**Background**

Our 1U Power over Ethernet switch feeds cameras, phones and access points that must stay on. It has two power bays on the aisle side. We need the hot-swap AC power supply for them, so that a technician can change one while the other carries the switch.

**Goals**
- Deliver 54 V at 7.2 A plus 12 V at 20.8 A, each within 3%, and share load with a second unit.
- Run from 100 to 240 V, 50/60 Hz, at 8 A or less; ride through 20 ms without mains.
- Swap without tools: release by finger with at most 15 N, yet stay latched under an 80 N pull.
- Survive 50 N downwards on the outer edge of whatever it is held by.
- A tug on the cord (8 mm thick) must not unplug it. No loose parts.
- At most 80 W of heat, and exhaust at most 25 K above 45 °C intake air.

**Constraints**
- Body 95 wide, 40 high, 248 mm deep; 5 mm free behind it, left of the connector. At most 45 mm into the aisle; at most 1.4 kg.
- Bay, right wall: two windows 9 high and 4.5 deep, centred 8.3 and 30.3 above the underside, 13.5 to 37.5 mm behind the front. A 3 mm keying pin, 12 mm up, enters the last 13 mm of the body.
- Host connector: takes a 1.6 mm board edge, underside 4.3 mm up, 10 mm beyond the body; 17 positions at 2.54 mm, centred 67 mm from the left, the fifth a key.
- Air flows from the host to the aisle. Cords have C15 connectors.
- IEC 62368-1: 6.4 mm creepage from mains to outputs, earth bond 0.1 Ω, air openings 5 mm at most. EN 55032 class A. The 54 V output floats, tested at 1500 V.
- Visible front black.
- 60,000 a year, factory cost €60.
- The maker builds power supplies and has its own press and moulding shop. Its moulds have no side cores; final assembly is by hand.

---

**Forty millimetres of height**

The bay fixes the outside and the connector fixes the board, so I start with the stack. The board's underside is at 4.3 mm and its top at 5.9. I want 0.8 mm sheet and a 0.4 mm insulating film under the lid, which leaves 32.9 mm for parts.

One 640 W transformer would be the obvious choice, but a PQ35/35 core is about 35 mm high. It would also tie the floating 54 V rail to the regulation of the 12 V rail. I use two resonant converters, each with a PQ32/30 core: 30.4 mm high on a 1.5 mm insulating base, so its top is at 37.8. Using the same core twice also helps the cost. With film and lid the stack comes to 39.0, so 1.0 mm is spare. An extruded aluminium case with 1.5 mm walls would lift the film on its floor to 1.9 mm, just where the storage capacitors' 4 mm terminals end, and leave no clearance. The case is folded steel.

The same height settles the storage capacitors. One can of 680 µF would be too tall to stand, so two of 330 µF, 30 mm high, stand side by side. At 390 V they hold ½ × 660 µF × 390² = 50 J. Twenty milliseconds at 711 W takes 14 J and leaves the bus at 330 V, or 313 V with capacitors at the low end of their usual ±20%, from which the converters must still regulate. The 390 V comes from a boost stage that draws current in step with the mains. Without it the peaky current of a plain rectifier would break the 8 A limit; with it I expect 711 W / 100 V = 7.1 A.

**Air and the insulation barrier**

Catalogue losses of the power parts add up to 53 W. With fan, boards and copper I allow 71 W. A flow of 3.2 litres a second then warms by 71 / (1.1 × 1005 × 0.0032) = 20 K.

A fan in the face would run in that warmed air and take room from the inlet and vents. At the rear it gets the 45 °C intake air, and it just fits: with play it ends 41.8 mm from the left, and the opening for the card edge starts at 43.5. A fan that fits between the sheets could be only 38.4 mm high. I take the common 40 × 40 × 28 size and cut away floor and top around it, so its own frame closes the case there. Its guard has 31 holes of 3.6 × 4.8 mm. Long slots would leave 590 mm² open instead of 450, but at up to 25 mm they would miss the 5 mm limit. Through the holes the air runs at 0.0032 / 0.00045 = 7.1 m/s, a dynamic pressure of 28 Pa instead of 16, which is little beside the 350 Pa that the fan can build up.

Mains enters at the front and the outputs leave at the rear, so the barrier runs across the board through the transformers. Primary and secondary semiconductors don't share a heat sink. A long one (102 mm) carries the bridge, boost diode, five MOSFETs and a thermostat, 27 W in all; a short one (22 mm) carries the 54 V rectifier. Both are sawn from one extruded comb, which saves a die. A film baffle hangs from the lid between transformers and primary parts and turns the air into the long sink's fins.

At the rear, the wall stands 2.5 mm above the floating 54 V fingers. The board artwork must make the enable finger shortest, so that the power fingers part without current.

**Getting it in and out**

A thumbscrew would hold the module but is slow, and a sliding bolt needs a housing and a coil spring. I use one strip of 0.5 mm stainless spring steel, riveted inside the right wall 68 mm behind the face. Two fingers curl back into ramps that stand 3.7 mm out through windows. The bay's edge pushes them in; their round front ends then block withdrawal. The stem runs out through the face to a moulded tab.

Pushing the tab toward the inlet draws the ramps in by 4.1 mm, where the face's window stops the stem. I estimate 9 N or less, preload included. At 9 N the strip sees 9 × 81 = 730 N·mm at the rivet holes, where 23.6 mm of width is left: 740 MPa, so it must be hard strip. Under the 80 N pull each curl takes 40 N, 2.25 mm off the leaf: 90 N·mm on an 8 mm finger, 270 MPa. The plug stands in the tab's path, so the cord has to come out first.

The hand holds a shelf 37.6 mm deep, with a finger opening about 43 mm wide. At the 1.4 kg limit, holding the module out level puts 13.7 N × 124 = 1700 N·mm on the shelf at the face, the same as 50 N at the hem's inner edge, 34 mm out. The shelf is S355 steel, 1.2 mm thick, with upturned rims and a hemmed edge. I estimate 215 MPa, 0.6 of yield. Its rims run on into the case, where a screw and a half-sheared peg on each side, 6.2 mm apart, take the leverage: with 50 N at the outermost edge, 50 × 46.9 / 2 / 6.2, about 190 N on each peg.

**Keeping the cord**

A wire bail over the plug would have to suit every plug shape. I grip the cord instead. Three hooks on a folding nylon plate face alternate ways, and their backs leave a channel of about 5.5 mm, so an 8 mm cord must weave through and a tug goes into the shelf. The plate turns on two flatted pins that enter the shelf's ears only at 135°, an angle that the face bars once fitted. Nothing can come loose. Two beads snap under the hem. The mould's core rises through the plate to form the undersides of the hooks, so no side cores are needed.

**Making it**

At 60,000 a year the sheet parts justify progressive dies. Base, cover and front frame are pre-galvanised, with no later finish but a line of black paint on the front edges that show; otherwise only the visible face, shelf and latch are painted, with their earth lands masked, the latch's where it is riveted to the wall. That serves the cost and leaves bare lapped seams against radio noise. Case threads are drawn collars, not nuts. Countersunk heads of 120° sink flush in 0.8 mm sheet. Films are cut on steel-rule dies. Fan, inlet, magnetics, semiconductors and fasteners are bought.

Assembly starts with the base: standoffs, earth stud, latch and liner. The finished board drops in with five screws, then the earth lug. Face, shelf and retainer go on as one unit. Lamps, mains leads and frame follow, with two case screws on the right. Last comes the cover with its fan, plugged in before the lid closes, and the other seven case screws.

**Check against the brief**

- Output, 3% regulation, sharing: to be tested. The power circuits are only worked out on paper and need proving on first samples.
- Input current: 7.1 A calculated; to be tested, as is running from 100 to 240 V at 50 and 60 Hz. Hold-up: to be tested, down to 313 V.
- Swap without tools: met. Release at 15 N: estimated 9 N, with the ramps only 0.4 mm inside the wall at full travel; to be tested. Latched pull of 80 N: 270 MPa calculated in the latch; to be tested.
- 50 N on the edge: estimated 0.6 of yield at 34 mm out, under 0.7 at the outermost 37.6 mm; to be tested.
- Cord tug: to be tested. No loose parts: met.
- Heat and exhaust: 71 W and 20 K calculated; to be tested.
- Body, bay windows, key pin and card edge: met. The rearmost screw head stands 3.3 mm behind the body, within the 5 mm.
- Into the aisle: met, 37.6 mm. Mass: about 1.2 kg estimated; to be weighed.
- Air direction and C16 inlet: met. Black front: missed as drawn. The 0.8 mm front edges of the side walls and the frame's edge behind the face's upper corners show bare, so before release they must get a line of black paint, the case's only later finish. The latch is painted black before its tab is moulded on.
- Creepage, earth bond, 1500 V and class A: to be tested.
- Air openings: met at the vents, 3.6 mm across, and at the fan guard, 4.8 mm; missed at the latch's window. Though not meant for air, it leaves 6.9 mm beside the stem with only the tab in front, and needs a probe test. Before release it must get a film shield behind it that lets the stem swing, fitted once the tab has come through. A stiff shield riding on the stem would run 6.9 mm toward the inlet, whose catch leaves only 2.4 mm beside the window, so the film must fold or stand clear of the stem. Its shape and fixing have to be worked out, and any drag adds to the 9 N release.
- Moulds without side cores, assembly by hand: met.
- €60: not costed; parts, tooling and labour have to be priced before release. The shared core and extrusion, almost unpainted case and simple moulds serve it.

I accept some weak spots. Case threads are only 1.8 mm long, 2.2 in the shelf. The lamp leads pass the primary parts and rely on reinforced insulation. The thermostat guards only the long sink; the output rectifiers and a stalled fan depend on monitor firmware that is still to be written. That last one can start a fire, so before release a hard-wired trip must be added to shut the converters down, driven by sensors at the output rectifiers and by the fan's speed signal. Its circuit and board space have to be worked out. The model has neither this trip nor the latch window's shield yet, and shows the case's front edges without their line of paint.

design.py (build123d, millimetres) builds the pieces and their assembly, and ends with product, the parts list, where each made piece names the folder of its shop programs. Its other words: bodies: what moves as one, the first standing still; joins: how the copies of a body hold; joints: a tree, each at 0 in the pose drawn; after: joints that move first; holds_by: the pair that keeps a setting, or hand, or load; stops: copies that meet at the end of a range; cables: drawn only; order: each copy with the way it comes from, and how far; show: about six seconds of the product at work; part_of: the larger machine; limbs: a latch, tab or flap that bends as part of its piece; yearly: how many are made in a year; spec: the ratings, loads, sizes and flows of such a product; turn: leaves its place by turning; tools: tool points with their payload. Part 1 of 2:

FILE: design.py
"""Hot-swap 640 W AC supply module for a 1U PoE switch: 100 to 240 V in, 54 V 7.2 A and 12 V 20.8 A out."""
import math

from build123d import *


# Case: x from the left wall, y from the face, z from the underside
W, L, H = 95, 248, 40
T, R = 0.8, 0.8  # sheet and its inside bend radius
BEND, MID = T + R, T / 2
RELIEF = 0.6  # a cut-out runs this far past a bend
GAP = 0.2  # between edges that meet
WALL_FRONT = 1  # the side walls begin just behind the face
BAND, SEAM, LAP_END = 4.2, 16.5, 26  # where the frame's band begins, the cover begins, and the lap under it ends
JOGGLE_ANGLE = 30
EAR_END, LEG_END = 11.4, 14  # the face's ears and the frame's legs
FLOOR_START, LIP_H = 13, 13  # the base's floor and left lip begin behind the handle
SKIRT_START, SKIRT_LOW, SKIRT_HIGH = 78, 30, 35.5  # right skirt of the cover, cut short over the latch
SCREW_SINK, RIVET_SINK, STANDOFF_SINK = (5.5, 3.5, 120), (4.2, 3.2, 90), (5.5, 4.5, 90)  # countersinks: across, hole, cone
COLLAR_H = 1
TOP_SCREW = (83, 21.5)
SEAM_NOTCH_X, SEAM_NOTCH = 72, (9, 0.5)  # where the cover is cut from its strip
UPPER_SCREW, LOWER_SCREW = (7.8, 32.5), (9.3, 8.5)  # y, z
LIP_SCREWS = [(26, 9), (190, 9)]  # y, z
SKIRT_SCREWS = [(150, 34), (228, 34)]  # the rear tip stands clear of the monitor board's leads
BAY_KEY_L, BAY_KEY_ZS = 14, (10, 14)  # a slot in the right wall takes the bay's pin, which stops a module that is upside down

# Face
VENT_AF, VENT_PITCH, VENT_RISE = 3.1, 3.9, 3.4
VENT_EDGE = 3.3  # the vents keep one thickness from the ears' bends
VENT_X, VENT_Z, VENT_COLUMNS, VENT_ROWS = 4.4, 34.8, 24, 10  # first hole, at the upper left
LAMP_XS, LAMP_Z, LAMP_HOLE, LAMP_D = (14.15, 33.65), VENT_Z - VENT_RISE, 4.5, 6.2
INLET_X, INLET_Z = 70, 21.7
INLET_CUT, INLET_FLANGE, INLET_PROUD, INLET_BEHIND, INLET_TAB = (27.5, 20), (30.5, 24), 3, 16, 8
INLET_PINS, PIN_L, INLET_FLOOR = [(-7, -2), (7, -2), (0, 2)], 12, INLET_PROUD - 17  # IEC 60320 C16, looking in: live, neutral, earth
SPADE_W, SPADE_T, RECEPTACLE_L = 4.8, 0.8, 14  # IEC 61210 tabs behind the inlet
WINDOW_X, WINDOW_LOW, WINDOW_HIGH = 86.8, 12, 27  # the latch passes here
TENON_XS, TENON_W = (20, 56, 84), 6  # the face stands in slots of the handle

# Handle
SHELF_T, SHELF_R = 1.2, 1  # a thicker piece than the face, to carry the module held out level
SHELF, SHELF_RIM, HEM, HEM_R, HEM_INSET = 37.6, 4.5, 3.6, SHELF_R, 4.5
SLOT_X, SLOT_L, SLOT_W, SLOT_REAR, SLOT_FRONT = 34.2, 56, 3.2, -5.8, -20
PIVOT_Y, PIVOT_Z, PIVOT_EAR, PIVOT_EAR_W = -13.5, 5.3, 23.2, 6.5  # PIVOT_EAR: outer face from the slot's middle
PEG_Y, PEG_Z, PEG_D, PEG_H = 4, 5.2, 2.5, 0.6  # half-sheared, into holes of the side walls

# Cord retainer
WALL, DRAFT, SHUT_OFF = 2, 1, 3
HOOK_TOP, HOOK_ROOF, HOOK_BACK, HOOK_LIP = 13, 1.6, 3, 0.5  # for a cord of 8; the backs leave 5.5 between them, so that it has to weave
HOOK_REAR, HOOK_FRONT, HOOK_TIP, PLATE_REAR, PLATE_FRONT = -20, -31.2, -31.7, -19, HEM - SHELF + 0.5
HOOKS = [(-21, 8, HOOK_REAR, HOOK_TIP), (0, 11.5, HOOK_FRONT, -21), (21, 8, HOOK_REAR, HOOK_TIP)]  # x, width, y of back and tip
ARM_X, ARM_END_R = 24.2, 3
PIN_D, PIN_FLATS, PIN_GRIP, FIT_ANGLE = 3, 2.2, 1.6, 135  # the pins' flats pass the ears' slots only at this angle, which the face then bars
BEAD_X, BEAD_R, BEAD_Z, BEAD_PROUD = 24, 1.2, 2.4, 0.9  # beads on the plate's springy ends catch under the hem, and let go at 15 N or less
RIM_W, RIM_H = 1.6, 0.8  # a rim along the plate's front edge stiffens those ends against a finger
BEADS = [(side * BEAD_X, PLATE_FRONT + BEAD_R - BEAD_PROUD) for side in (-1, 1)]

# Latch
LEAF_T, LEAF_R, LEAF_W, LEAF_Z, LEAF_END = 0.5, 2, 30, 19.3, 75  # spring strip
LEAF_X = W - T - LEAF_T / 2
STEM_W, RAMP_W, RAMP_Y, RAMP_L, RAMP_ANGLE = 12, 8, 16.5, 18.9, 12  # each ramp's tip lies on the leaf
STEM_KINK, STEM_X, STEM_TIP, STEM_HOLE = -3.1, 90.5, -16.5, 3
RIVET_Y, RIVET_ZS, RIVET_D = 68, (LEAF_Z - 9, LEAF_Z + 9), 3
FLEX_Y, LEAF_SET = 42, 11  # here the free leaf is kinked so many degrees toward the wall
TAB_LEFT, TAB_REAR, TAB_FRONT, TAB_H, TAB_WALL, TAB_WEB = 84.8, -7.5, -19, 13.5, 1.6, 3.5  # the web between its two cores

# Fan: 40 mm frame, holes on a 32 square
FAN, FAN_T, FAN_PITCH, FAN_BORE, FAN_HUB, FAN_SCREW_D = 40, 28, 32, 37.4, 21, 4
FAN_FLANGE, FAN_PLAY = 4, 0.5
FAN_X, FAN_Y = T + FAN_PLAY + FAN / 2, L - T - FAN_T
FAN_HOLES = [(FAN_X + i * FAN_PITCH / 2, H / 2 + k * FAN_PITCH / 2) for i in (-1, 1) for k in (-1, 1)]
NOTCH_X, NOTCH_Y, NOTCH_Z = FAN_X + FAN / 2 + FAN_PLAY, FAN_Y - FAN_PLAY, 34
GUARD_RINGS, GUARD_HOLE = [(12.3, 13), (16.9, 18)], (4.8, 3.6)  # radius and number of holes; length and width of each
TIE_Y, TIE_W, TIE_H = L + 0.05, 9, 8  # a tab of the left wall laps the rear wall under one fan screw

# Main board
PCB_T, PCB_Z, LEAD_OUT = 1.6, 4.3, 1.2
DECK = PCB_Z + PCB_T
PCB_LEFT, PCB_RIGHT, PCB_FRONT, PCB_REAR = 4, 91, 14, 246
INLET_BAY, FAN_BAY = (52, 36), (43, 217.5)  # inner corners of its two cut-outs
TONGUE_LEFT, TONGUE_RIGHT, TONGUE_END = 44.5, 89.5, 258
FINGER_PITCH, FINGERS, KEY_WAY, KEY_W = 2.54, 17, 4, 2
FINGER_XS = [(TONGUE_LEFT + TONGUE_RIGHT) / 2 + FINGER_PITCH * (k - FINGERS // 2) for k in range(FINGERS)]
KEY_X = FINGER_XS[KEY_WAY]
POE_GAP = 2.5  # air for 1500 V between the floating 54 V fingers and the earthed rear wall
STANDOFFS, STANDOFF_D = [(9, 19), (85.5, 67), (9, 153.5), (86.5, 146.5), (61.5, 231)], 6
EARTH_STUD, STUD_D, STUD_L, WASHER_T, LUG_T = (72, 28), 4, 8, 0.5, 0.8
DIMPLE_D, DIMPLE_H = 10, 0.8  # the stud is clinched in a plain hole; the dimple keeps its head off the bay
MAINS_PADS = [(86, 56), (86, 41)]  # live, neutral

# Insulating film
LINER_T, LINER_REAR = 0.4, 186
LINER_FLAPS = [(33, 38), (SKIRT_START, 29)]  # left and right: front edge and height
LID_LINER_YS = (LAP_END + 2, 200)
BAFFLE_XS, BAFFLE_Y, BAFFLE_LOW, BAFFLE_FOOT = (32, 89), 151, 10, 12  # turns the air into the long sink

# Heat sinks: the origin is on the board, under the middle of the face that carries the semiconductors
SPINE, FIN_T, FIN_L, FIN_PITCH, FINS = 6, 1, 12, 4.1, 8
TOP_FINS, TOP_FIN_L = 3, 7  # over the semiconductors
CLAMP_Z, FOOT_X, FOOT_DEPTH, FOOT_RELIEF = 16, -3.5, 8, (1.2, 2)  # the relief gives creepage to the leads
LONG_SINK, LONG_SINK_L, LONG_SINK_FEET = (22, 97), 102, (-21.5, 47)
SHORT_SINK, SHORT_SINK_L, SHORT_SINK_FEET = (LONG_SINK[0], 205), 22, (-7, 7)
BRIDGE_Y, TO220_YS = 58, [75.5 + 11 * k for k in range(7)]  # boost diode and switch, thermostat, two half bridges
LONG_SINK_CLAMPS = [y - LONG_SINK[1] for y in (BRIDGE_Y, *TO220_YS)]
TO220_TAB, BRIDGE_T = 2.7, 3.5

# Large parts on the main board
RAIL_XS, TRANSFORMER_Y, CORE_LIFT = (LONG_SINK[0], 74.5), 172, 1.5  # 54 V and 12 V; the cores stand on insulating bases, over bare laminate
LINE_CHOKES, BOOST_CHOKE, TANK_CHOKES = [(51, 48.5), (26, 31.5)], (42, 87), [(45.5, 138.5), (45.5, 115.5)]
BULK_CAPACITORS, STANDBY = [(68, 90), (68, 121)], (48.25, 166)

# Upright control cards
CARD_X, CARD_H, HEADER_PITCH, HEADER_RISE, HEADER_REACH = 88.4, 26, 2.54, 3, 4
PRIMARY_Y, PRIMARY_L, MONITOR_Y, MONITOR_L, MONITOR_H = 106, 58, 226, 38, 30
PRIMARY_WAYS = [HEADER_PITCH * (k - 10) for k in range(21) if k not in (2, 18)]  # pulled pins set the 400 V pairs apart
MONITOR_WAYS = [HEADER_PITCH * (k - 6) for k in range(13)]
SYNC_CARD, SYNC_L, SYNC_H = (70.8, 200.9), 18, 15  # stands across, behind the 12 V transformer
SYNC_WAYS = [HEADER_PITCH * (k - 2.5) for k in range(6)]

# Leads of the large parts: diameter and places
LEAD_PLAY = 0.3
TO220_LEADS = (0.9, [(2.7, -2.54), (6.4, 0), (2.7, 2.54)])  # the middle one is cranked out for creepage
DIODE_LEADS = (0.9, [(2.7, -2.54), (2.7, 2.54)])
BRIDGE_LEADS = (1.2, [(2.7, 5.08 * (k - 1.5)) for k in range(4)])
LINE_CHOKE_LEADS = (1.2, [(5, 7.5), (-5, 7.5), (5, -7.5), (-5, -7.5)])
BOOST_CHOKE_LEADS = (1.2, [(6, 0), (-6, 0)])
TANK_CHOKE_LEADS = (0.9, [(0, -5), (0, 5)])
BULK_LEADS, BULK_TERMINAL = (1.7, [(0, 5), (0, -5)]), 4
TRANSFORMER_LEADS = (1.2, [(-4.5, -15), (4.5, -15)] + [(x, 18) for x in (-11, -7.5, 0, 3.5, 9, 12.5)])
STANDBY_LEADS = (0.7, [(x, -9) for x in (-6, -3.5, 1.5, 6)] + [(0, 12), (3.5, 12)])
MAINS_LEADS, LAMP_LEADS = (1.5, [(0, 0)]), (0.7, [(-1.8, 0), (1.8, 0)])
PRIMARY_LEADS = (0.7, [(-HEADER_REACH, y) for y in PRIMARY_WAYS])
MONITOR_LEADS = (0.7, [(-HEADER_REACH, y) for y in MONITOR_WAYS])
SYNC_LEADS = (0.7, [(x, HEADER_REACH) for x in SYNC_WAYS])
BRIDGE, BOOST_DIODE, BOOST_SWITCH, THERMOSTAT, *HALF_BRIDGES = [(LONG_SINK[0], y) for y in (BRIDGE_Y, *TO220_YS)]
SWITCHES = [BOOST_SWITCH, *HALF_BRIDGES]
TRANSFORMERS = [(x, TRANSFORMER_Y) for x in RAIL_XS]
SINK_FEET = [(x + FOOT_X, y + f) for (x, y), feet in ((LONG_SINK, LONG_SINK_FEET), (SHORT_SINK, SHORT_SINK_FEET)) for f in feet]

ON_BASE = (Align.CENTER, Align.CENTER, Align.MIN)
UNDER = (Align.CENTER, Align.CENTER, Align.MAX)
LEFT, RIGHT, FRONT, REAR, UP, DOWN = (-1, 0, 0), (1, 0, 0), (0, -1, 0), (0, 1, 0), (0, 0, 1), (0, 0, -1)


def facing(point, way):
    return Plane(point, z_dir=way).location


# Countersinks and tapped M3 collars: a point on the sheet's face, and the way that this face looks
BASE_SEATS = [((W, y, z), RIGHT) for y, z in [UPPER_SCREW, LOWER_SCREW, *SKIRT_SCREWS]]
COVER_SEATS = [((*TOP_SCREW, H), UP)] + [((0, y, z), LEFT) for y, z in [UPPER_SCREW, LOWER_SCREW, *LIP_SCREWS]]
FAN_SEATS = [((x, TIE_Y + T if x < TIE_W and z < TIE_H else L, z), REAR) for x, z in FAN_HOLES]
RIVET_SEATS = [((W, RIVET_Y, z), RIGHT) for z in RIVET_ZS]
STANDOFF_SEATS = [((*p, 0), DOWN) for p in STANDOFFS]
BASE_COLLARS = [((2 * T, y, z), RIGHT) for y, z in LIP_SCREWS]
COVER_COLLARS = [((W - 2 * T, y, z), LEFT) for y, z in SKIRT_SCREWS]
HANDLE_COLLARS = [((T + SHELF_T, *LOWER_SCREW), RIGHT), ((W - T - SHELF_T, *LOWER_SCREW), LEFT)]
PEGS = [((T, PEG_Y, PEG_Z), LEFT), ((W - T, PEG_Y, PEG_Z), RIGHT)]
FRAME_COLLARS = [((3 * T, *UPPER_SCREW), RIGHT), ((W - 3 * T, *UPPER_SCREW), LEFT), ((*TOP_SCREW, H - 2 * T), DOWN)]


def block(xs, ys, zs, mode=Mode.ADD):
    """A box between two values on each axis."""
    with Locations((min(xs), min(ys), min(zs))):
        Box(*[max(v) - min(v) for v in (xs, ys, zs)], align=Align.MIN, mode=mode)


def folded(plane, points, span, t=T, r=R):
    """Sheet whose middle follows the points in the plane, over a span of the third axis."""
    way = sum(plane.z_dir)
    with BuildPart() as sheet:
        with BuildSketch(plane.offset(way * span[0])):
            with BuildLine():
                FilletPolyline(*points, radius=r + t / 2)
            trace(line_width=t)
        extrude(amount=way * (span[1] - span[0]))
    return sheet.part


def round_corners(sheet, points, radius, t=T):
    """Rounds the outline at the corners nearest to the points."""
    across = [e for e in sheet.edges().filter_by(GeomType.LINE) if e.length < t + 0.01]
    fillet([min(across, key=lambda e: (e.center() - Vector(p)).length) for p in points], radius)


def cone_depth(d, hole, cone):
    return (d - hole) / 2 / math.tan(math.radians(cone / 2))


def countersinks(places, d, hole, cone):
    with Locations(*[facing(*p) for p in places]):
        Cone(hole / 2, d / 2, cone_depth(d, hole, cone), align=UNDER, mode=Mode.SUBTRACT)
        Cylinder(hole / 2, T, align=UNDER, mode=Mode.SUBTRACT)


def collars(places, t=T):
    with Locations(*[facing(*p) for p in places]):
        Cylinder((3 + t) / 2, COLLAR_H, align=ON_BASE)
        Cylinder(3 / 2, 2 * max(t, COLLAR_H), mode=Mode.SUBTRACT)


def peg_hole(peg):
    with Locations(facing(*peg)):
        Cylinder((PEG_D + GAP) / 2, T, align=ON_BASE, mode=Mode.SUBTRACT)


def leads(pattern, top, length=PCB_T + LEAD_OUT):
    """Round leads from a part's body down through the board."""
    with Locations(*[(x, y, top) for x, y in pattern[1]]):
        Cylinder(pattern[0] / 2, top + length, align=UNDER)


def make_base():
    """Floor, right wall and left lip."""
    with BuildPart() as base:
        add(folded(Plane.XZ, [(T + MID, LIP_H), (T + MID, MID), (W - MID, MID), (W - MID, H)], (WALL_FRONT, L - T - GAP)))
        block((0, W - T - BEND), (0, FLOOR_START), (0, H), Mode.SUBTRACT)
        block((0, W), (0, FLOOR_START), (0, BEND + RELIEF), Mode.SUBTRACT)
        block((0, NOTCH_X), (NOTCH_Y, L), (0, H), Mode.SUBTRACT)
        round_corners(base, [(W, WALL_FRONT, H), (W, L, H), (T, FLOOR_START, LIP_H), (T, NOTCH_Y, LIP_H)], 2)
        with BuildSketch(Plane.YZ.offset(W - T)):  # windows for the latch's ramps
            with Locations(*[(RAMP_Y - 3, LEAF_Z + side * (LEAF_W - RAMP_W) / 2) for side in (-1, 1)]):
                RectangleRounded(RAMP_L + 5, RAMP_W + 1.6, 0.5, align=(Align.MIN, Align.CENTER))
        extrude(amount=T, mode=Mode.SUBTRACT)
        block((W - T, W), (L - BAY_KEY_L, L), BAY_KEY_ZS, Mode.SUBTRACT)
        for z, mode in ((T, Mode.ADD), (0, Mode.SUBTRACT)):
            with Locations((*EARTH_STUD, z)):
                Cone(DIMPLE_D / 2 + DIMPLE_H, DIMPLE_D / 2, DIMPLE_H, align=ON_BASE, mode=mode)
        with Locations(EARTH_STUD):
            Hole(STUD_D / 2)
        countersinks(BASE_SEATS, *SCREW_SINK)
        countersinks(STANDOFF_SEATS, *STANDOFF_SINK)
        countersinks(RIVET_SEATS, *RIVET_SINK)
        collars(BASE_COLLARS)
        peg_hole(PEGS[1])
    return base.part


def make_cover():
    """Top, left wall, right skirt, and the rear wall that carries the fan."""
    shoulder, rear_bend, right_bend = H - BEND - RELIEF, L - BEND - RELIEF, W - T - BEND - RELIEF
    with BuildPart() as cover:
        add(folded(Plane.XZ, [(MID, 0), (MID, H - MID), (W - T - MID, H - MID), (W - T - MID, SKIRT_LOW)], (SEAM, rear_bend)))
        block((0, T), (WALL_FRONT, rear_bend), (0, shoulder))
        block((SEAM_NOTCH_X - SEAM_NOTCH[0] / 2, SEAM_NOTCH_X + SEAM_NOTCH[0] / 2), (SEAM, SEAM + SEAM_NOTCH[1]), (H - T, H), Mode.SUBTRACT)
        block((0, NOTCH_X), (NOTCH_Y, L), (NOTCH_Z, H), Mode.SUBTRACT)
        block((W - 2 * T, W), (0, SKIRT_START), (0, SKIRT_HIGH), Mode.SUBTRACT)
        add(folded(Plane.YZ, [(NOTCH_Y, H - MID), (L - MID, H - MID), (L - MID, 0)], (NOTCH_X, right_bend)))
        block((BEND, W), (L - T, L), (0, shoulder))  # rear wall
        block((BEND, NOTCH_X - 1), (L - T, L), (0, H - MID))
        block((TONGUE_LEFT - 1, TONGUE_RIGHT + 1), (L - T, L), (0, DECK + 1), Mode.SUBTRACT)
        block((TONGUE_LEFT - 1, KEY_X + KEY_W / 2), (L - T, L), (0, DECK + POE_GAP), Mode.SUBTRACT)
        block((W - 3, W), (L - T, L), BAY_KEY_ZS, Mode.SUBTRACT)
        add(folded(Plane.XY, [(MID, NOTCH_Y), (MID, TIE_Y + MID), (TIE_W, TIE_Y + MID)], (0, TIE_H)))
        round_corners(cover, [(0, WALL_FRONT, 0), (0, WALL_FRONT, shoulder), (0, rear_bend, NOTCH_Z), (W, L, 0), (W, L, shoulder), (TIE_W, TIE_Y, 0), (TIE_W, TIE_Y, TIE_H)], 1)
        with BuildSketch(Plane((FAN_X, L, H / 2), RIGHT, FRONT)):  # fan guard
            for ring in GUARD_RINGS:
                with PolarLocations(*ring):
                    SlotOverall(*GUARD_HOLE, rotation=90)
        extrude(amount=T, mode=Mode.SUBTRACT)
        with Locations(*[facing(*p) for p in FAN_SEATS]):
            Hole((FAN_SCREW_D + GAP) / 2, 3 * T)
        countersinks(COVER_SEATS, *SCREW_SINK)
        collars(COVER_COLLARS)
        peg_hole(PEGS[0])
    return cover.part


def make_frame():
    """The bare bridge that ties the walls together."""
    leg, run = 2 * T + MID, T / math.tan(math.radians(JOGGLE_ANGLE))
    with BuildPart() as frame:
        add(folded(Plane.XZ, [(leg, WINDOW_HIGH), (leg, H - MID), (W - leg, H - MID), (W - leg, WINDOW_HIGH)], (BAND, LEG_END - RELIEF)))
        block((0, W), (EAR_END, LEG_END), (0, SKIRT_HIGH), Mode.SUBTRACT)
        inset = 2 * T + BEND + RELIEF
        add(folded(Plane.YZ, [(BAND, H - MID), (SEAM - MID - run, H - MID), (SEAM - MID, H - T - MID), (LAP_END, H - T - MID)], (inset, W - inset)))
        round_corners(frame, [(x, LAP_END, H - T) for x in (inset, W - inset)] + [(x, y, WINDOW_HIGH) for x in (leg, W - leg) for y in (BAND, EAR_END)], 1)
        collars(FRAME_COLLARS)
    return frame.part

def vents():
    """The honeycomb's holes, cut short round the lamps and the inlet; the lowest row runs on under the inlet."""
    inlet_left, inlet_right = INLET_X - INLET_FLANGE[0] / 2, INLET_X + INLET_FLANGE[0] / 2
    with BuildSketch() as cell:
        RegularPolygon(VENT_AF / 2, 6, major_radius=False, rotation=30)
    with BuildSketch() as field:
        with Locations((VENT_EDGE, 0)):
            Rectangle(inlet_left - VENT_EDGE, H, align=Align.MIN)
        for width, low in ((W - VENT_EDGE - inlet_right - 0.5, WINDOW_HIGH + 2.5), (VENT_PITCH, WINDOW_HIGH + 1)):
            with Locations((W - VENT_EDGE, low)):
                Rectangle(width, H, align=(Align.MAX, Align.MIN))
        with Locations(*[(x, LAMP_Z - 3.2) for x in LAMP_XS]):
            Rectangle(2 * VENT_PITCH - T, 10, align=(Align.CENTER, Align.MIN), mode=Mode.SUBTRACT)
    *rows, lowest = [[(VENT_X + VENT_PITCH * (i - k % 2 / 2), VENT_Z - VENT_RISE * k) for i in range(VENT_COLUMNS)] for k in range(VENT_ROWS)]
    holes = [(Pos(spot) * cell.sketch).intersect(field.sketch) for row in rows for spot in row]
    holes += [Pos(x, z) * cell.sketch for x, z in lowest if VENT_X < x < inlet_right]
    return [Plane.XZ * f for hole in holes if hole for f in hole.faces() if f.area > 2]

def make_front():
    """The vented face: two ears hold it above, three tenons below."""
    inset, side = T + BEND + RELIEF, T + MID
    with BuildPart() as face:
        add(folded(Plane.YZ, [(BAND, H - MID), (MID, H - MID), (MID, SHELF_T)], (inset, W - inset)))
        add(folded(Plane.XY, [(side, EAR_END), (side, MID), (W - side, MID), (W - side, EAR_END)], (WINDOW_HIGH, H - BEND - RELIEF)))  # ears
        block((T, W - T), (0, T), (SHELF_RIM + 1.7, WINDOW_HIGH - 1))
        block((WINDOW_X, W), (0, T), (WINDOW_LOW, WINDOW_HIGH), Mode.SUBTRACT)
        for x in TENON_XS:
            block((x - TENON_W / 2, x + TENON_W / 2), (0, T), (GAP, SHELF_T))
        with Locations(facing((0, *UPPER_SCREW), RIGHT)):
            Cylinder(3.6 / 2, W, align=ON_BASE, mode=Mode.SUBTRACT)
        with BuildSketch(Plane.XZ):
            with Locations((INLET_X, INLET_Z)):
                RectangleRounded(*INLET_CUT, 2)
            with Locations(*[(x, LAMP_Z) for x in LAMP_XS]):
                Circle(LAMP_HOLE / 2)
        extrude(amount=-T, mode=Mode.SUBTRACT)
        add(Compound([Solid.extrude(hole, (0, T, 0)) for hole in vents()]), mode=Mode.SUBTRACT)
    return face.part


def make_handle():
    """The shelf. Its rims run on into the case as ears, where a screw and a peg on each side take its leverage."""
    mid, side, tail = SHELF_T / 2, T + SHELF_T / 2, FLOOR_START - GAP
    hem_y, slot_y = -SHELF + SHELF_T + HEM_R, SLOT_REAR - SLOT_W / 2
    with BuildPart() as handle:
        add(folded(Plane.XZ, [(side, WINDOW_LOW), (side, mid), (W - side, mid), (W - side, WINDOW_LOW)], (hem_y + RELIEF, tail), SHELF_T, SHELF_R))
        with BuildSketch(Plane.YZ):
            with Locations((T, SHELF_RIM)):  # the ears back the face against the plug
                RectangleRounded(2 * SHELF, H, 1.5, align=(Align.MAX, Align.MIN))
        extrude(amount=W, mode=Mode.SUBTRACT)
        with BuildSketch(Plane.YZ.offset(HEM_INSET)):
            with BuildLine():
                Line((SLOT_FRONT, mid), (hem_y, mid))
                turn = JernArc((hem_y, mid), (-1, 0), HEM_R + mid, -180)
                Line(turn @ 1, (HEM - SHELF, (turn @ 1).Y))
            trace(line_width=SHELF_T)
        extrude(amount=W - 2 * HEM_INSET)
        with BuildSketch():
            with Locations((SLOT_X, slot_y)):
                SlotOverall(SLOT_L, SLOT_W)
            with Locations((SLOT_X, (slot_y + SLOT_FRONT) / 2)):
                Rectangle(2 * (PIVOT_EAR + SHELF_R + RELIEF), slot_y - SLOT_FRONT)
            with Locations(*[(x, MID + GAP / 2) for x in TENON_XS]):
                Rectangle(TENON_W + 2 * GAP, T + 2 * GAP)
        extrude(amount=SHELF_T, mode=Mode.SUBTRACT)
        ears, ear_ys, ear_top = [SLOT_X + s * (PIVOT_EAR - mid) for s in (-1, 1)], (PIVOT_Y - PIVOT_EAR_W / 2, PIVOT_Y + PIVOT_EAR_W / 2), PIVOT_Z + 3
        for x, s in zip(ears, (-1, 1)):
            add(folded(Plane.XZ, [(x + 4 * s, mid), (x, mid), (x, ear_top)], ear_ys, SHELF_T, SHELF_R))
        round_corners(handle, [(x, ear_ys[0], ear_top) for x in ears] + [(x, y, z) for x in (side, W - side) for y, z in ((hem_y, SHELF_RIM), (tail, WINDOW_LOW))], 2, SHELF_T)
        with BuildSketch(Plane.YZ.offset(SLOT_X)):
            with Locations((PIVOT_Y, PIVOT_Z)):
                Circle((PIN_D + GAP) / 2)
                Rectangle(PIVOT_EAR_W, PIN_FLATS + GAP, align=(Align.MIN, Align.CENTER))
        extrude(amount=PIVOT_EAR, both=True, mode=Mode.SUBTRACT)
        for peg in PEGS:
            with Locations(facing(*peg)):
                Cylinder(PEG_D / 2, PEG_H, align=ON_BASE)
                with Locations((0, 0, PEG_H - SHELF_T)):
                    Cylinder(PEG_D / 2, PEG_H, align=UNDER, mode=Mode.SUBTRACT)
        collars(HANDLE_COLLARS, SHELF_T)
    return handle.part


def hook_envelope(x, width, back, tip):
    """The tapered room of one hook; the mould's core rises through it to form the underside."""
    with BuildPart() as envelope:
        block((x - width / 2, x + width / 2), (back, tip), (SHELF_T, HOOK_TOP))
        draft(envelope.faces().filter_by(Axis.Z, reverse=True), Plane.XY.offset(HOOK_TOP), SHUT_OFF)
        for y, radius in ((back, 2), (tip, 1.2)):
            fillet(envelope.edges().filter_by(Axis.X).sort_by_distance((x, y, HOOK_TOP))[0], radius)
        fillet(envelope.edges().filter_by(Axis.Y).group_by(Axis.Z)[-1], 0.6)
    return envelope.part


def make_hook(x, width, back, tip):
    roof, reach, opens = HOOK_TOP - HOOK_ROOF, abs(tip - back), math.copysign(1, tip - back)
    with BuildPart() as hook:
        add(hook_envelope(x, width, back, tip))
        with BuildSketch(Plane.YZ.offset(x)) as throat:
            Polygon(*[(back + opens * d, z) for d, z in [(HOOK_BACK - 0.3, 0), (HOOK_BACK, roof), (reach - 2.2, roof), (reach - 1.2, roof - HOOK_LIP), (reach + 2, roof - HOOK_LIP), (reach + 2, 0)]], align=None)
            fillet(throat.vertices().sort_by_distance((back, roof))[0], 0.8)
        extrude(amount=width, both=True, mode=Mode.SUBTRACT)
    return hook.part


def make_retainer():
    """Three hooks on a plate; two arms turn in the shelf's ears, so that it folds up to take the cord."""
    lean = (HOOK_TOP - SHELF_T) * math.tan(math.radians(DRAFT))
    with BuildPart() as arm:
        with BuildSketch(Plane.YZ.offset(ARM_X)):
            with BuildLine():
                end = CenterArc((PIVOT_Y, PIVOT_Z), ARM_END_R, -90, 150)
                Polyline(end @ 1, (HOOK_REAR - 1, HOOK_TOP - WALL), (HOOK_REAR - WALL, SHELF_T), (PLATE_REAR, SHELF_T), end @ 0)
            make_face()
        extrude(amount=WALL)
        with BuildSketch(Plane.XZ):
            Polygon((ARM_X, SHELF_T), (ARM_X + WALL, SHELF_T), (ARM_X + WALL - lean, HOOK_TOP), (ARM_X + lean, HOOK_TOP), align=None)
        extrude(amount=SHELF, mode=Mode.INTERSECT)
        with BuildSketch(Plane.YZ.offset(PIVOT_EAR - PIN_GRIP)):
            with Locations((PIVOT_Y, PIVOT_Z)):
                Circle(PIN_D / 2)
                Rectangle(2 * PIN_D, PIN_FLATS, rotation=FIT_ANGLE, mode=Mode.INTERSECT)
        extrude(amount=PIN_GRIP + WALL)
        with Locations(facing((PIVOT_EAR + GAP, PIVOT_Y, PIVOT_Z), RIGHT)):
            Cylinder(ARM_END_R - 0.8, WALL, align=ON_BASE)
    with BuildPart() as retainer:
        with BuildSketch(Plane.XY.offset(SHELF_T)):
            with Locations((0, PLATE_REAR)):
                Rectangle(2 * (ARM_X + WALL / 2), PLATE_REAR - PLATE_FRONT, align=(Align.CENTER, Align.MAX))
        extrude(amount=WALL + RIM_H, taper=DRAFT)
        with BuildSketch(Plane.XY.offset(SHELF_T + WALL)):
            with Locations((0, PLATE_FRONT + RIM_W)):
                Rectangle(SLOT_L, SHELF, align=(Align.CENTER, Align.MIN))
        extrude(amount=RIM_H, taper=-DRAFT, mode=Mode.SUBTRACT)
        with Locations(*BEADS):
            add(turned([(0, SHELF_T), (BEAD_R / 3, SHELF_T), (BEAD_R, BEAD_Z), (BEAD_R / 3, SHELF_T + WALL), (0, SHELF_T + WALL)]))
        for hook in HOOKS:
            add(hook_envelope(*hook), mode=Mode.SUBTRACT)
            add(make_hook(*hook))
        add(arm.part)
        add(arm.part.mirror(Plane.YZ))
    return retainer.part


STEM_LINE = [(LEAF_X, LEAF_END), (LEAF_X, STEM_KINK), (STEM_X, STEM_KINK - (LEAF_X - STEM_X)), (STEM_X, STEM_TIP)]


def make_latch():
    """A leaf whose two outer fingers curl back into ramps, and whose stem carries the tab."""
    with BuildPart() as latch:
        add(folded(Plane.XY, STEM_LINE, (-STEM_W / 2, STEM_W / 2), LEAF_T, LEAF_R))
        block((W - T - LEAF_T, W - T), (RAMP_Y + 1, LEAF_END), (-LEAF_W / 2, LEAF_W / 2))
        with BuildSketch(Plane.XY.offset(-LEAF_W / 2), Plane.XY.offset(LEAF_W / 2 - RAMP_W)):
            with BuildLine():
                Line((LEAF_X, LEAF_END), (LEAF_X, RAMP_Y))
                curl = JernArc((LEAF_X, RAMP_Y), (0, -1), LEAF_R + LEAF_T / 2, 180 + RAMP_ANGLE)
                PolarLine(curl @ 1, RAMP_L, 90 + RAMP_ANGLE)
            trace(line_width=LEAF_T)
        extrude(amount=RAMP_W)
        round_corners(latch, [(x, y, s * w / 2) for x, y, w in ((LEAF_X, LEAF_END, LEAF_W), (STEM_X, STEM_TIP, STEM_W)) for s in (-1, 1)], 2)
        with Locations(*[facing((LEAF_X, RIVET_Y, z - LEAF_Z), RIGHT) for z in RIVET_ZS]):
            Cylinder((RIVET_D + GAP) / 2, T, mode=Mode.SUBTRACT)
        with Locations(facing((STEM_X, (TAB_REAR + TAB_FRONT) / 2, 0), RIGHT)):  # keys the tab
            Cylinder(STEM_HOLE / 2, T, mode=Mode.SUBTRACT)
    return latch.part


def make_tab():
    """Moulded over the latch's stem, and cored from both sides."""
    middle = ((TAB_REAR + TAB_FRONT) / 2, 0)
    with BuildPart() as tab:
        for side in (TAB_LEFT, W):
            way = math.copysign(1, side - STEM_X)
            with BuildSketch(Plane.YZ.offset(STEM_X)) as outline:
                with Locations(middle):
                    Rectangle(TAB_REAR - TAB_FRONT, TAB_H)
                chamfer(outline.vertices().group_by(Axis.X)[0], 0.8)
            extrude(amount=side - STEM_X, taper=DRAFT)
            with BuildSketch(Plane.YZ.offset(side)):
                with Locations(middle):
                    RectangleRounded(TAB_REAR - TAB_FRONT - 2 * TAB_WALL, TAB_H - 2 * TAB_WALL, 1)
            extrude(amount=STEM_X + way * TAB_WEB / 2 - side, taper=DRAFT, mode=Mode.SUBTRACT)
        add(make_latch(), mode=Mode.SUBTRACT)
    return tab.part


def make_liner():
    """Film between the board and the case; its rear lip shuts the gap under the card edge."""
    x, z = 2 * T + LINER_T, T + LINER_T / 2
    with BuildPart() as liner:
        for wall, (front, top) in zip((x, W - x), LINER_FLAPS):
            add(folded(Plane.XZ, [(wall, top), (wall, z), (W / 2, z)], (front, LINER_REAR), LINER_T))
        add(folded(Plane.YZ, [(LINER_REAR, z), (L - LINER_T, z), (L - LINER_T, PCB_Z - GAP)], (TONGUE_LEFT, TONGUE_RIGHT), LINER_T))
        with BuildSketch(Plane.XY.offset(T)):
            left, right = PCB_LEFT - 0.4, PCB_RIGHT + 0.4
            Polygon((left, FLOOR_START), (INLET_BAY[0] + 2, FLOOR_START), (INLET_BAY[0] + 2, INLET_BAY[1] - 1), (right, INLET_BAY[1] - 1), (right, PCB_REAR),
                    (FAN_BAY[0], PCB_REAR), FAN_BAY, (left, FAN_BAY[1]), align=None)
        extrude(amount=LINER_T)
        with Locations(*STANDOFFS):
            Cylinder(STANDOFF_D / 2 + 0.3, PCB_Z, align=ON_BASE, mode=Mode.SUBTRACT)
    return liner.part


def make_lid_liner():
    """Film stuck under the cover."""
    with BuildPart() as liner:
        block((BEND + GAP, W - T - BEND - GAP), LID_LINER_YS, (H - T - LINER_T, H - T))
        fillet(liner.edges().filter_by(Axis.Z), 3)
    return liner.part


def make_baffle():
    """Film that hangs from the lid between the transformers and the primary parts."""
    z = H - T - 1.5 * LINER_T
    return folded(Plane.YZ, [(BAFFLE_Y + BAFFLE_FOOT, z), (BAFFLE_Y, z), (BAFFLE_Y, BAFFLE_LOW)], BAFFLE_XS, LINER_T)


def sink_profile():
    heights = [CLAMP_Z + FIN_PITCH * (k - (FINS - 1) / 2) for k in range(FINS)]
    with BuildSketch() as comb:
        Rectangle(SPINE, heights[-1] + FIN_T / 2, align=(Align.MAX, Align.MIN))
        Rectangle(*FOOT_RELIEF, align=(Align.MAX, Align.MIN), mode=Mode.SUBTRACT)
        with Locations(*[(-SPINE, z) for z in heights]):
            Rectangle(FIN_L, FIN_T, align=(Align.MAX, Align.CENTER))
        with Locations(*[(0, z) for z in heights[-TOP_FINS:]]):
            Rectangle(TOP_FIN_L, FIN_T, align=(Align.MIN, Align.CENTER))
        fillet(comb.vertices(), 0.4)
    return comb.sketch


def make_sink(length, clamps, feet):
    """A comb, tapped across for its semiconductors and from below for the board."""
    with BuildPart() as sink:
        with BuildSketch(Plane.XZ):
            add(sink_profile())
        extrude(amount=length / 2, both=True)
        with Locations(*[facing((0, y, CLAMP_Z), RIGHT) for y in clamps]):
            Hole(3 / 2, SPINE + 1)
        with Locations(*[(FOOT_X, y, 0) for y in feet]):
            Cylinder(3 / 2, FOOT_DEPTH, align=ON_BASE, mode=Mode.SUBTRACT)
    return sink.part


def make_long_sink():
    return make_sink(LONG_SINK_L, LONG_SINK_CLAMPS, LONG_SINK_FEET)


def make_short_sink():
    return make_sink(SHORT_SINK_L, [0], SHORT_SINK_FEET)


def main_board_outline():
    with BuildSketch() as outline:
        Polygon((PCB_LEFT, PCB_FRONT), (INLET_BAY[0], PCB_FRONT), INLET_BAY, (PCB_RIGHT, INLET_BAY[1]), (PCB_RIGHT, PCB_REAR), (TONGUE_RIGHT, PCB_REAR), (TONGUE_RIGHT, TONGUE_END),
                (KEY_X + KEY_W / 2, TONGUE_END), (KEY_X + KEY_W / 2, L), (KEY_X - KEY_W / 2, L), (KEY_X - KEY_W / 2, TONGUE_END),
                (TONGUE_LEFT, TONGUE_END), (TONGUE_LEFT, PCB_REAR), (FAN_BAY[0], PCB_REAR), FAN_BAY, (PCB_LEFT, FAN_BAY[1]), align=None)
        fillet(outline.vertices(), 0.7)
    return outline.sketch


def make_main_board():
    with BuildPart() as board:
        extrude(main_board_outline(), PCB_T)
        with Locations(*STANDOFFS, *SINK_FEET):
            Hole(3.2 / 2)
        for places, (d, pins) in [([*SWITCHES, SHORT_SINK], TO220_LEADS), ([BOOST_DIODE, THERMOSTAT], DIODE_LEADS), ([BRIDGE], BRIDGE_LEADS), (LINE_CHOKES, LINE_CHOKE_LEADS),
                                  ([BOOST_CHOKE], BOOST_CHOKE_LEADS), (TANK_CHOKES, TANK_CHOKE_LEADS), (BULK_CAPACITORS, BULK_LEADS), (TRANSFORMERS, TRANSFORMER_LEADS),
                                  ([STANDBY], STANDBY_LEADS), (MAINS_PADS, MAINS_LEADS), ([(CARD_X, PRIMARY_Y)], PRIMARY_LEADS), ([(CARD_X, MONITOR_Y)], MONITOR_LEADS),
                                  ([SYNC_CARD], SYNC_LEADS)]:
            with Locations(*[(x + u, y + v) for x, y in places for u, v in pins]):
                Hole((d + LEAD_PLAY) / 2)
    return board.part


def card_outline(length, height=CARD_H):
    with BuildSketch() as outline:
        RectangleRounded(length, height, 1, align=(Align.CENTER, Align.MIN))
    return outline.sketch


def make_card(length, ways, height=CARD_H):
    with BuildPart() as card:
        extrude(card_outline(length, height), PCB_T)
        with Locations(*[(x, HEADER_RISE) for x in ways]):
            Hole((PRIMARY_LEADS[0] + LEAD_PLAY) / 2)
    return card.part


def make_primary_card():
    return make_card(PRIMARY_L, PRIMARY_WAYS)


def make_monitor_card():
    return make_card(MONITOR_L, MONITOR_WAYS, MONITOR_H)


def make_sync_card():
    return make_card(SYNC_L, SYNC_WAYS, SYNC_H)


def make_header(ways):
    """Right-angle pin header, 2.54 pitch."""
    d = PRIMARY_LEADS[0]
    with BuildPart() as header:
        block((-2.5, 0), (ways[0] - 1.27, ways[-1] + 1.27), (HEADER_RISE - 1.27, HEADER_RISE + 1.27))
        leads((d, [(-HEADER_REACH, y) for y in ways]), HEADER_RISE + d)
        with Locations(*[facing((-HEADER_REACH, y, HEADER_RISE), RIGHT) for y in ways]):
            Cylinder(d / 2 - 0.03, HEADER_REACH + PCB_T + LEAD_OUT, align=ON_BASE)
    return header.part


def make_to220(pattern):
    """Fully insulated TO-220."""
    with BuildPart() as package:
        block((0, TO220_TAB), (-5.1, 5.1), (3.5, CLAMP_Z + 3.3))
        block((0, 4.7), (-5.1, 5.1), (3.5, CLAMP_Z - 3.4))
        for x, y in pattern[1]:
            block((2.2, x + 0.5), (y - 0.65, y + 0.65), (0, 3.5) if x < 4 else (2.8, 3.6))
        leads(pattern, 3.2)
        with Locations(facing((TO220_TAB, 0, CLAMP_Z), RIGHT)):
            Hole(3.2 / 2)
    return package.part

def make_bridge():
    with BuildPart() as bridge:
        block((0, BRIDGE_T), (-11, 11), (2.5, CLAMP_Z + 5))
        chamfer(bridge.edges().filter_by(Axis.X).group_by(Axis.Z)[-1], 3)
        for x, y in BRIDGE_LEADS[1]:
            block((x - 0.7, x + 0.7), (y - 1, y + 1), (0, 2.5))
        leads(BRIDGE_LEADS, 1)
        with Locations(facing((BRIDGE_T, 0, CLAMP_Z), RIGHT)):
            Hole(3.2 / 2)
    return bridge.part


def make_choke(d, width, pattern):
    """A wound ring that stands on a base."""
    with BuildPart() as choke:
        with BuildSketch(Plane.YZ):
            with Locations((0, d / 2 + 1)):
                Circle(d / 2)
                Circle(d / 5, mode=Mode.SUBTRACT)
        extrude(amount=width / 2, both=True)
        fillet(choke.edges().filter_by(GeomType.CIRCLE), d / 8)
        Box(width, 0.85 * d, 2, align=ON_BASE)
        leads(pattern, 1)
    return choke.part

def make_transformer(width, depth, height, pattern):
    """A ferrite core round an upright bobbin, whose base has a rail of pins on each side of the barrier."""
    with BuildPart() as transformer:
        with Locations((0, 0, CORE_LIFT)):
            Box(width, depth, height, align=ON_BASE)
            with Locations((0, 0, height / 2)):
                Box(0.84 * width, depth, 0.68 * height, mode=Mode.SUBTRACT)
                Cylinder(0.4 * width, 0.68 * height)
        Box(width, depth, CORE_LIFT, align=ON_BASE)
        for row in {y for _, y in pattern[1]}:
            xs = [x for x, y in pattern[1] if y == row]
            block((xs[0] - 2, xs[-1] + 2), (0, row + math.copysign(2, row)), (0, 0.15 * height))
        leads(pattern, 1)
    return transformer.part


def make_bulk_capacitor():
    with BuildPart() as can:
        Cylinder(30 / 2, 30, align=ON_BASE)
        fillet(can.edges().filter_by(GeomType.CIRCLE), 1)
        leads(BULK_LEADS, 1, BULK_TERMINAL)
    return can.part


def make_inlet_pin(length):
    """A blade of 2 x 4 with a spade behind the inlet."""
    with BuildPart() as pin:
        block((-1, 1), (-2, 2), (INLET_FLOOR, INLET_FLOOR + length))
        chamfer(pin.edges().group_by(Axis.Z)[-1], 0.6)
        block((-SPADE_T / 2, SPADE_T / 2), (-SPADE_W / 2, SPADE_W / 2), (INLET_FLOOR, -INLET_BEHIND - INLET_TAB))
    return pin.part


def make_receptacle():
    with BuildPart() as receptacle:
        with BuildSketch():
            RectangleRounded(SPADE_T + 3, SPADE_W + 2, 1)
        extrude(amount=-RECEPTACLE_L)
        Box(SPADE_T - 0.04, SPADE_W, INLET_TAB, align=UNDER, mode=Mode.SUBTRACT)  # its rolls pinch the spade
    return receptacle.part


def make_inlet():
    """IEC 60320 C16, snap-in; the cord comes from +z."""
    with BuildPart() as inlet:
        with BuildSketch():
            RectangleRounded(*INLET_FLANGE, 1.5)
        extrude(amount=INLET_PROUD)
        with BuildSketch():
            RectangleRounded(INLET_CUT[0] - 0.4, INLET_CUT[1] - 0.4, 2.3)
        extrude(amount=-INLET_BEHIND)
        with BuildSketch(Plane.XY.offset(INLET_PROUD)) as recess:
            Rectangle(24.4, 16.4)
            chamfer(recess.vertices().group_by(Axis.Y)[-1], 4.8)
            fillet(recess.vertices().group_by(Axis.Y)[0], 3)
            with Locations((0, -8.2)):
                SlotOverall(8, 3.6, rotation=90, mode=Mode.SUBTRACT)  # the key
        extrude(amount=INLET_FLOOR - INLET_PROUD, mode=Mode.SUBTRACT)
        with Locations(*INLET_PINS):
            add(make_inlet_pin(PIN_L), mode=Mode.SUBTRACT)
        for side in (-1, 1):
            with BuildSketch(Plane.XZ):
                Polygon(*[(side * (INLET_CUT[0] / 2 + x), -T - z) for x, z in ((-0.5, 0.05), (0.6, 0.05), (-0.5, 7))], align=None)
            extrude(amount=4, both=True)
    return inlet.part


def turned(points):
    with BuildPart() as piece:
        with BuildSketch(Plane.XZ):
            Polygon(*points, align=None)
        revolve(axis=Axis.Z)
    return piece.part


def make_lamp_holder():
    neck = LAMP_HOLE / 2 - 0.05
    return turned([(1.5, 1.2), (LAMP_D / 2 - 0.6, 1.2), (LAMP_D / 2, 0.5), (LAMP_D / 2, 0), (neck, 0), (neck, -T), (neck + 0.4, -T), (neck, -4), (1.9, -4), (1.55, -3), (1.9, -3), (1.9, -2), (1.5, -2)])


def make_lamp():
    with BuildPart() as lamp:
        Cylinder(3 / 2, 5.2, align=ON_BASE)
        fillet(lamp.edges().sort_by(Axis.Z)[-1], 1.4)
        Cylinder(3.8 / 2, 1, align=ON_BASE)
        with Locations((-1.27, 0), (1.27, 0)):
            Box(0.5, 0.5, 4, align=UNDER)
    return lamp.part


def make_fan_frame():
    """The outlet and its struts lie on z = 0."""
    with BuildPart() as frame:
        with BuildSketch():
            RectangleRounded(FAN, FAN, 2)
            Circle(FAN_BORE / 2, mode=Mode.SUBTRACT)
            with GridLocations(FAN_PITCH, FAN_PITCH, 2, 2):
                Circle(3.5 / 2, mode=Mode.SUBTRACT)
        extrude(amount=FAN_T)
        with BuildSketch(Plane.XY.offset(FAN_FLANGE)):  # pockets beside the corner ribs
            Rectangle(FAN, FAN)
            Circle(FAN / 2 + 3, mode=Mode.SUBTRACT)
            with PolarLocations(FAN_PITCH / math.sqrt(2), 4, 45):
                Rectangle(14, 6.5, mode=Mode.SUBTRACT)
        extrude(amount=FAN_T - 2 * FAN_FLANGE, mode=Mode.SUBTRACT)
        with BuildSketch():
            Circle(FAN_HUB / 2)
            with PolarLocations(FAN_BORE / 2 - 4, 4, 45):
                Rectangle(10, 2)
        extrude(amount=2.5)
        block((-13.5, -10.5), (-FAN / 2, 3 - FAN / 2), (0, FAN_T - FAN_FLANGE), Mode.SUBTRACT)  # channel and slot for the leads
        block((-11, -9), (-FAN / 2, 2.5 - FAN / 2), (FAN_T - 6, FAN_T), Mode.SUBTRACT)
    return frame.part


def make_fan_rotor():
    low, high, tip = 2.9, FAN_T - 2, FAN_BORE / 2 - 0.6
    with BuildPart() as blade:
        for r, lean in ((FAN_HUB / 2 - 1.5, 68), (tip + 2, 48)):
            with BuildSketch(Plane((r, 0, (low + high) / 2), (0, math.cos(math.radians(lean)), math.sin(math.radians(lean))), RIGHT)):
                Rectangle(19, 1.2)
        loft()
        Cylinder(tip, high, align=ON_BASE, mode=Mode.INTERSECT)
    with BuildPart() as rotor:
        with Locations((0, 0, low)):
            Cylinder(FAN_HUB / 2, high - low, align=ON_BASE)
        fillet(rotor.edges().sort_by(Axis.Z)[-1], 1)
        with PolarLocations(0, 5):
            add(blade.part)
    return rotor.part


def make_case_screw():
    """Thin countersunk head, cross recess."""
    d, _, cone = SCREW_SINK
    with BuildPart() as screw:
        Cone(3 / 2, d / 2, cone_depth(d, 3, cone), align=UNDER)
        Cylinder(3 / 2, 4, align=UNDER)
        add(Box(3, 0.7, 1) + Box(0.7, 3, 1) + Cone(0.3, 0.9, 1.4, align=UNDER), mode=Mode.SUBTRACT)
    return screw.part


def make_pan_screw(length, d=3, head=5.6):
    with BuildPart() as screw:
        Cylinder(head / 2, 2.4, align=ON_BASE)
        fillet(screw.edges().sort_by(Axis.Z)[-1], 1.2)
        Cylinder(d / 2, length, align=UNDER)
        with Locations((0, 0, 2.4)):
            Box(3, 0.7, 3, mode=Mode.SUBTRACT)
            Box(0.7, 3, 3, mode=Mode.SUBTRACT)
    return screw.part


def make_rivet():
    grip, r, head = T + LEAF_T, RIVET_D / 2, RIVET_SINK[0] / 2
    return turned([(0, 0), (head, 0), (r, r - head), (r, -grip), (r + 0.9, -grip), (r + 0.6, -grip - 0.6), (r - 0.4, -grip - 0.6), (r - 0.6, -grip), (0, -grip)])


def make_standoff():
    """Its shank is flared into the floor's countersink."""
    flare, shank, _ = STANDOFF_SINK
    return turned([(3 / 2, 0), (flare / 2, 0), (shank / 2, cone_depth(*STANDOFF_SINK)), (shank / 2, T), (STANDOFF_D / 2, T), (STANDOFF_D / 2, PCB_Z), (3 / 2, PCB_Z)])


def make_washer():
    return turned([(4.3 / 2, 0), (8 / 2, 0), (8 / 2, WASHER_T), (4.3 / 2, WASHER_T)])


def make_stud():
    return turned([(0, -0.6), (5.8 / 2, -0.6), (5.8 / 2, 0), (STUD_D / 2, 0), (STUD_D / 2, STUD_L - 0.5), (STUD_D / 2 - 0.5, STUD_L), (0, STUD_L)])


def make_nut():
    with BuildPart() as nut:
        with BuildSketch():
            RegularPolygon(7 / 2, 6, major_radius=False)
            Circle(STUD_D / 2, mode=Mode.SUBTRACT)
        extrude(amount=3.2)
    return nut.part


def make_lug():
    with BuildPart() as lug:
        Cylinder(8 / 2, LUG_T, align=ON_BASE)
        block((-8, 0), (-1.5, 1.5), (0, LUG_T))
        with Locations(facing((-7, 0, 1.8), LEFT)):
            Cylinder(3.6 / 2, 7, align=ON_BASE)
        Hole(4.3 / 2)
    return lug.part


def on_deck(place, turn=0):
    return Location((*place, DECK), (0, 0, turn))


def upright(place, turn=0):
    return on_deck(place, turn) * Plane((PCB_T, 0, 0), FRONT, LEFT).location


if __name__ == "__main__":
    fan, inlet = Plane((FAN_X, FAN_Y, H / 2), RIGHT, REAR).location, Plane((INLET_X, 0, INLET_Z), RIGHT, FRONT).location
    to220, case_screw, fan_screw, sink_screw, board_screw = make_to220(TO220_LEADS), make_case_screw(), make_pan_screw(10, FAN_SCREW_D, 7), make_pan_screw(8), make_pan_screw(5)
    transformer = make_transformer(32, 22, 30.4, TRANSFORMER_LEADS)
    clamps = [(BRIDGE[0] + BRIDGE_T, BRIDGE_Y)] + [(x + TO220_TAB, y) for x, y in [BOOST_DIODE, THERMOSTAT, *SWITCHES, SHORT_SINK]]
    assembly = Compound(children=[
        Location() * make_base(),  # Base-1
        Location() * make_cover(),  # Cover-1
        Location() * make_frame(),  # Front frame-1
        Location() * make_front(),  # Front face-1
        Location() * make_handle(),  # Handle-1
        Location((SLOT_X, 0, 0)) * make_retainer(),  # Cord retainer-1
        Location((0, 0, LEAF_Z)) * make_latch(),  # Latch-1
        Location((0, 0, LEAF_Z)) * make_tab(),  # Latch tab-1
        Location() * make_liner(),  # Liner-1
        Location() * make_lid_liner(),  # Lid liner-1
        Location() * make_baffle(),  # Air baffle-1
        Location((0, 0, PCB_Z)) * make_main_board(),  # Main board-1
        upright((CARD_X, PRIMARY_Y)) * make_primary_card(),  # Primary board-1
        upright((CARD_X, MONITOR_Y)) * make_monitor_card(),  # Monitor board-1
        upright(SYNC_CARD, -90) * make_sync_card(),  # Rectifier board-1
        on_deck((CARD_X, PRIMARY_Y)) * make_header(PRIMARY_WAYS),  # Primary header-1
        on_deck((CARD_X, MONITOR_Y)) * make_header(MONITOR_WAYS),  # Monitor header-1
        on_deck(SYNC_CARD, -90) * make_header(SYNC_WAYS),  # Rectifier header-1
        on_deck(LONG_SINK) * make_long_sink(),  # Long heat sink-1
        on_deck(SHORT_SINK) * make_short_sink(),  # Short heat sink-1
        on_deck(BRIDGE) * make_bridge(),  # Bridge rectifier-1
        on_deck(BOOST_DIODE) * make_to220(DIODE_LEADS),  # Boost diode-1
        on_deck(THERMOSTAT) * make_to220(DIODE_LEADS),  # Thermostat-1
        on_deck(BOOST_SWITCH) * to220,  # Boost MOSFET-1
        *[on_deck(p) * to220 for p in HALF_BRIDGES],  # Bridge MOSFET
        on_deck(SHORT_SINK) * to220,  # PoE rectifier-1
        *[on_deck(p) * make_choke(22, 14, LINE_CHOKE_LEADS) for p in LINE_CHOKES],  # Line choke
        on_deck(BOOST_CHOKE) * make_choke(30, 20, BOOST_CHOKE_LEADS),  # Boost choke-1
        *[on_deck(p) * make_choke(20, 12, TANK_CHOKE_LEADS) for p in TANK_CHOKES],  # Resonant choke
        *[on_deck(p, turn) * make_bulk_capacitor() for p, turn in zip(BULK_CAPACITORS, (180, 0))],  # Bulk capacitor
        on_deck(TRANSFORMERS[0]) * transformer,  # PoE transformer-1
        on_deck(TRANSFORMERS[1]) * transformer,  # Logic transformer-1
        on_deck(STANDBY) * make_transformer(19, 10, 18, STANDBY_LEADS),  # Standby transformer-1
        inlet * make_inlet(),  # Mains inlet-1
        *[inlet * Location(p) * make_inlet_pin(PIN_L) for p in INLET_PINS[:2]],  # Inlet pin
        inlet * Location(INLET_PINS[2]) * make_inlet_pin(PIN_L + 3),  # Inlet earth pin-1
        *[inlet * Location((*p, -INLET_BEHIND - GAP)) * make_receptacle() for p in INLET_PINS],  # Receptacle
        *[facing((x, 0, LAMP_Z), FRONT) * make_lamp_holder() for x in LAMP_XS],  # Lamp holder
        *[Plane((x, 3, LAMP_Z), RIGHT, FRONT).location * make_lamp() for x in LAMP_XS],  # LED
        fan * make_fan_frame(),  # Fan frame-1
        fan * make_fan_rotor(),  # Fan rotor-1
        *[Location(p) * make_standoff() for p in STANDOFFS],  # Standoff
        Location((*EARTH_STUD, DIMPLE_H)) * make_stud(),  # Earth stud-1
        Location((*EARTH_STUD, DIMPLE_H + T)) * make_washer(),  # Toothed washer-1
        Location((*EARTH_STUD, DIMPLE_H + T + WASHER_T)) * make_lug(),  # Earth lug-1
        Location((*EARTH_STUD, DIMPLE_H + T + WASHER_T + LUG_T)) * make_nut(),  # Earth nut-1
        *[facing(*p) * make_rivet() for p in RIVET_SEATS],  # Rivet
        *[facing(*p) * case_screw for p in BASE_SEATS + COVER_SEATS],  # Case screw
        *[facing(*p) * fan_screw for p in FAN_SEATS],  # Fan screw
        *[on_deck(p) * board_screw for p in STANDOFFS],  # Board screw
        *[facing((*p, DECK + CLAMP_Z), RIGHT) * sink_screw for p in clamps],  # Sink screw
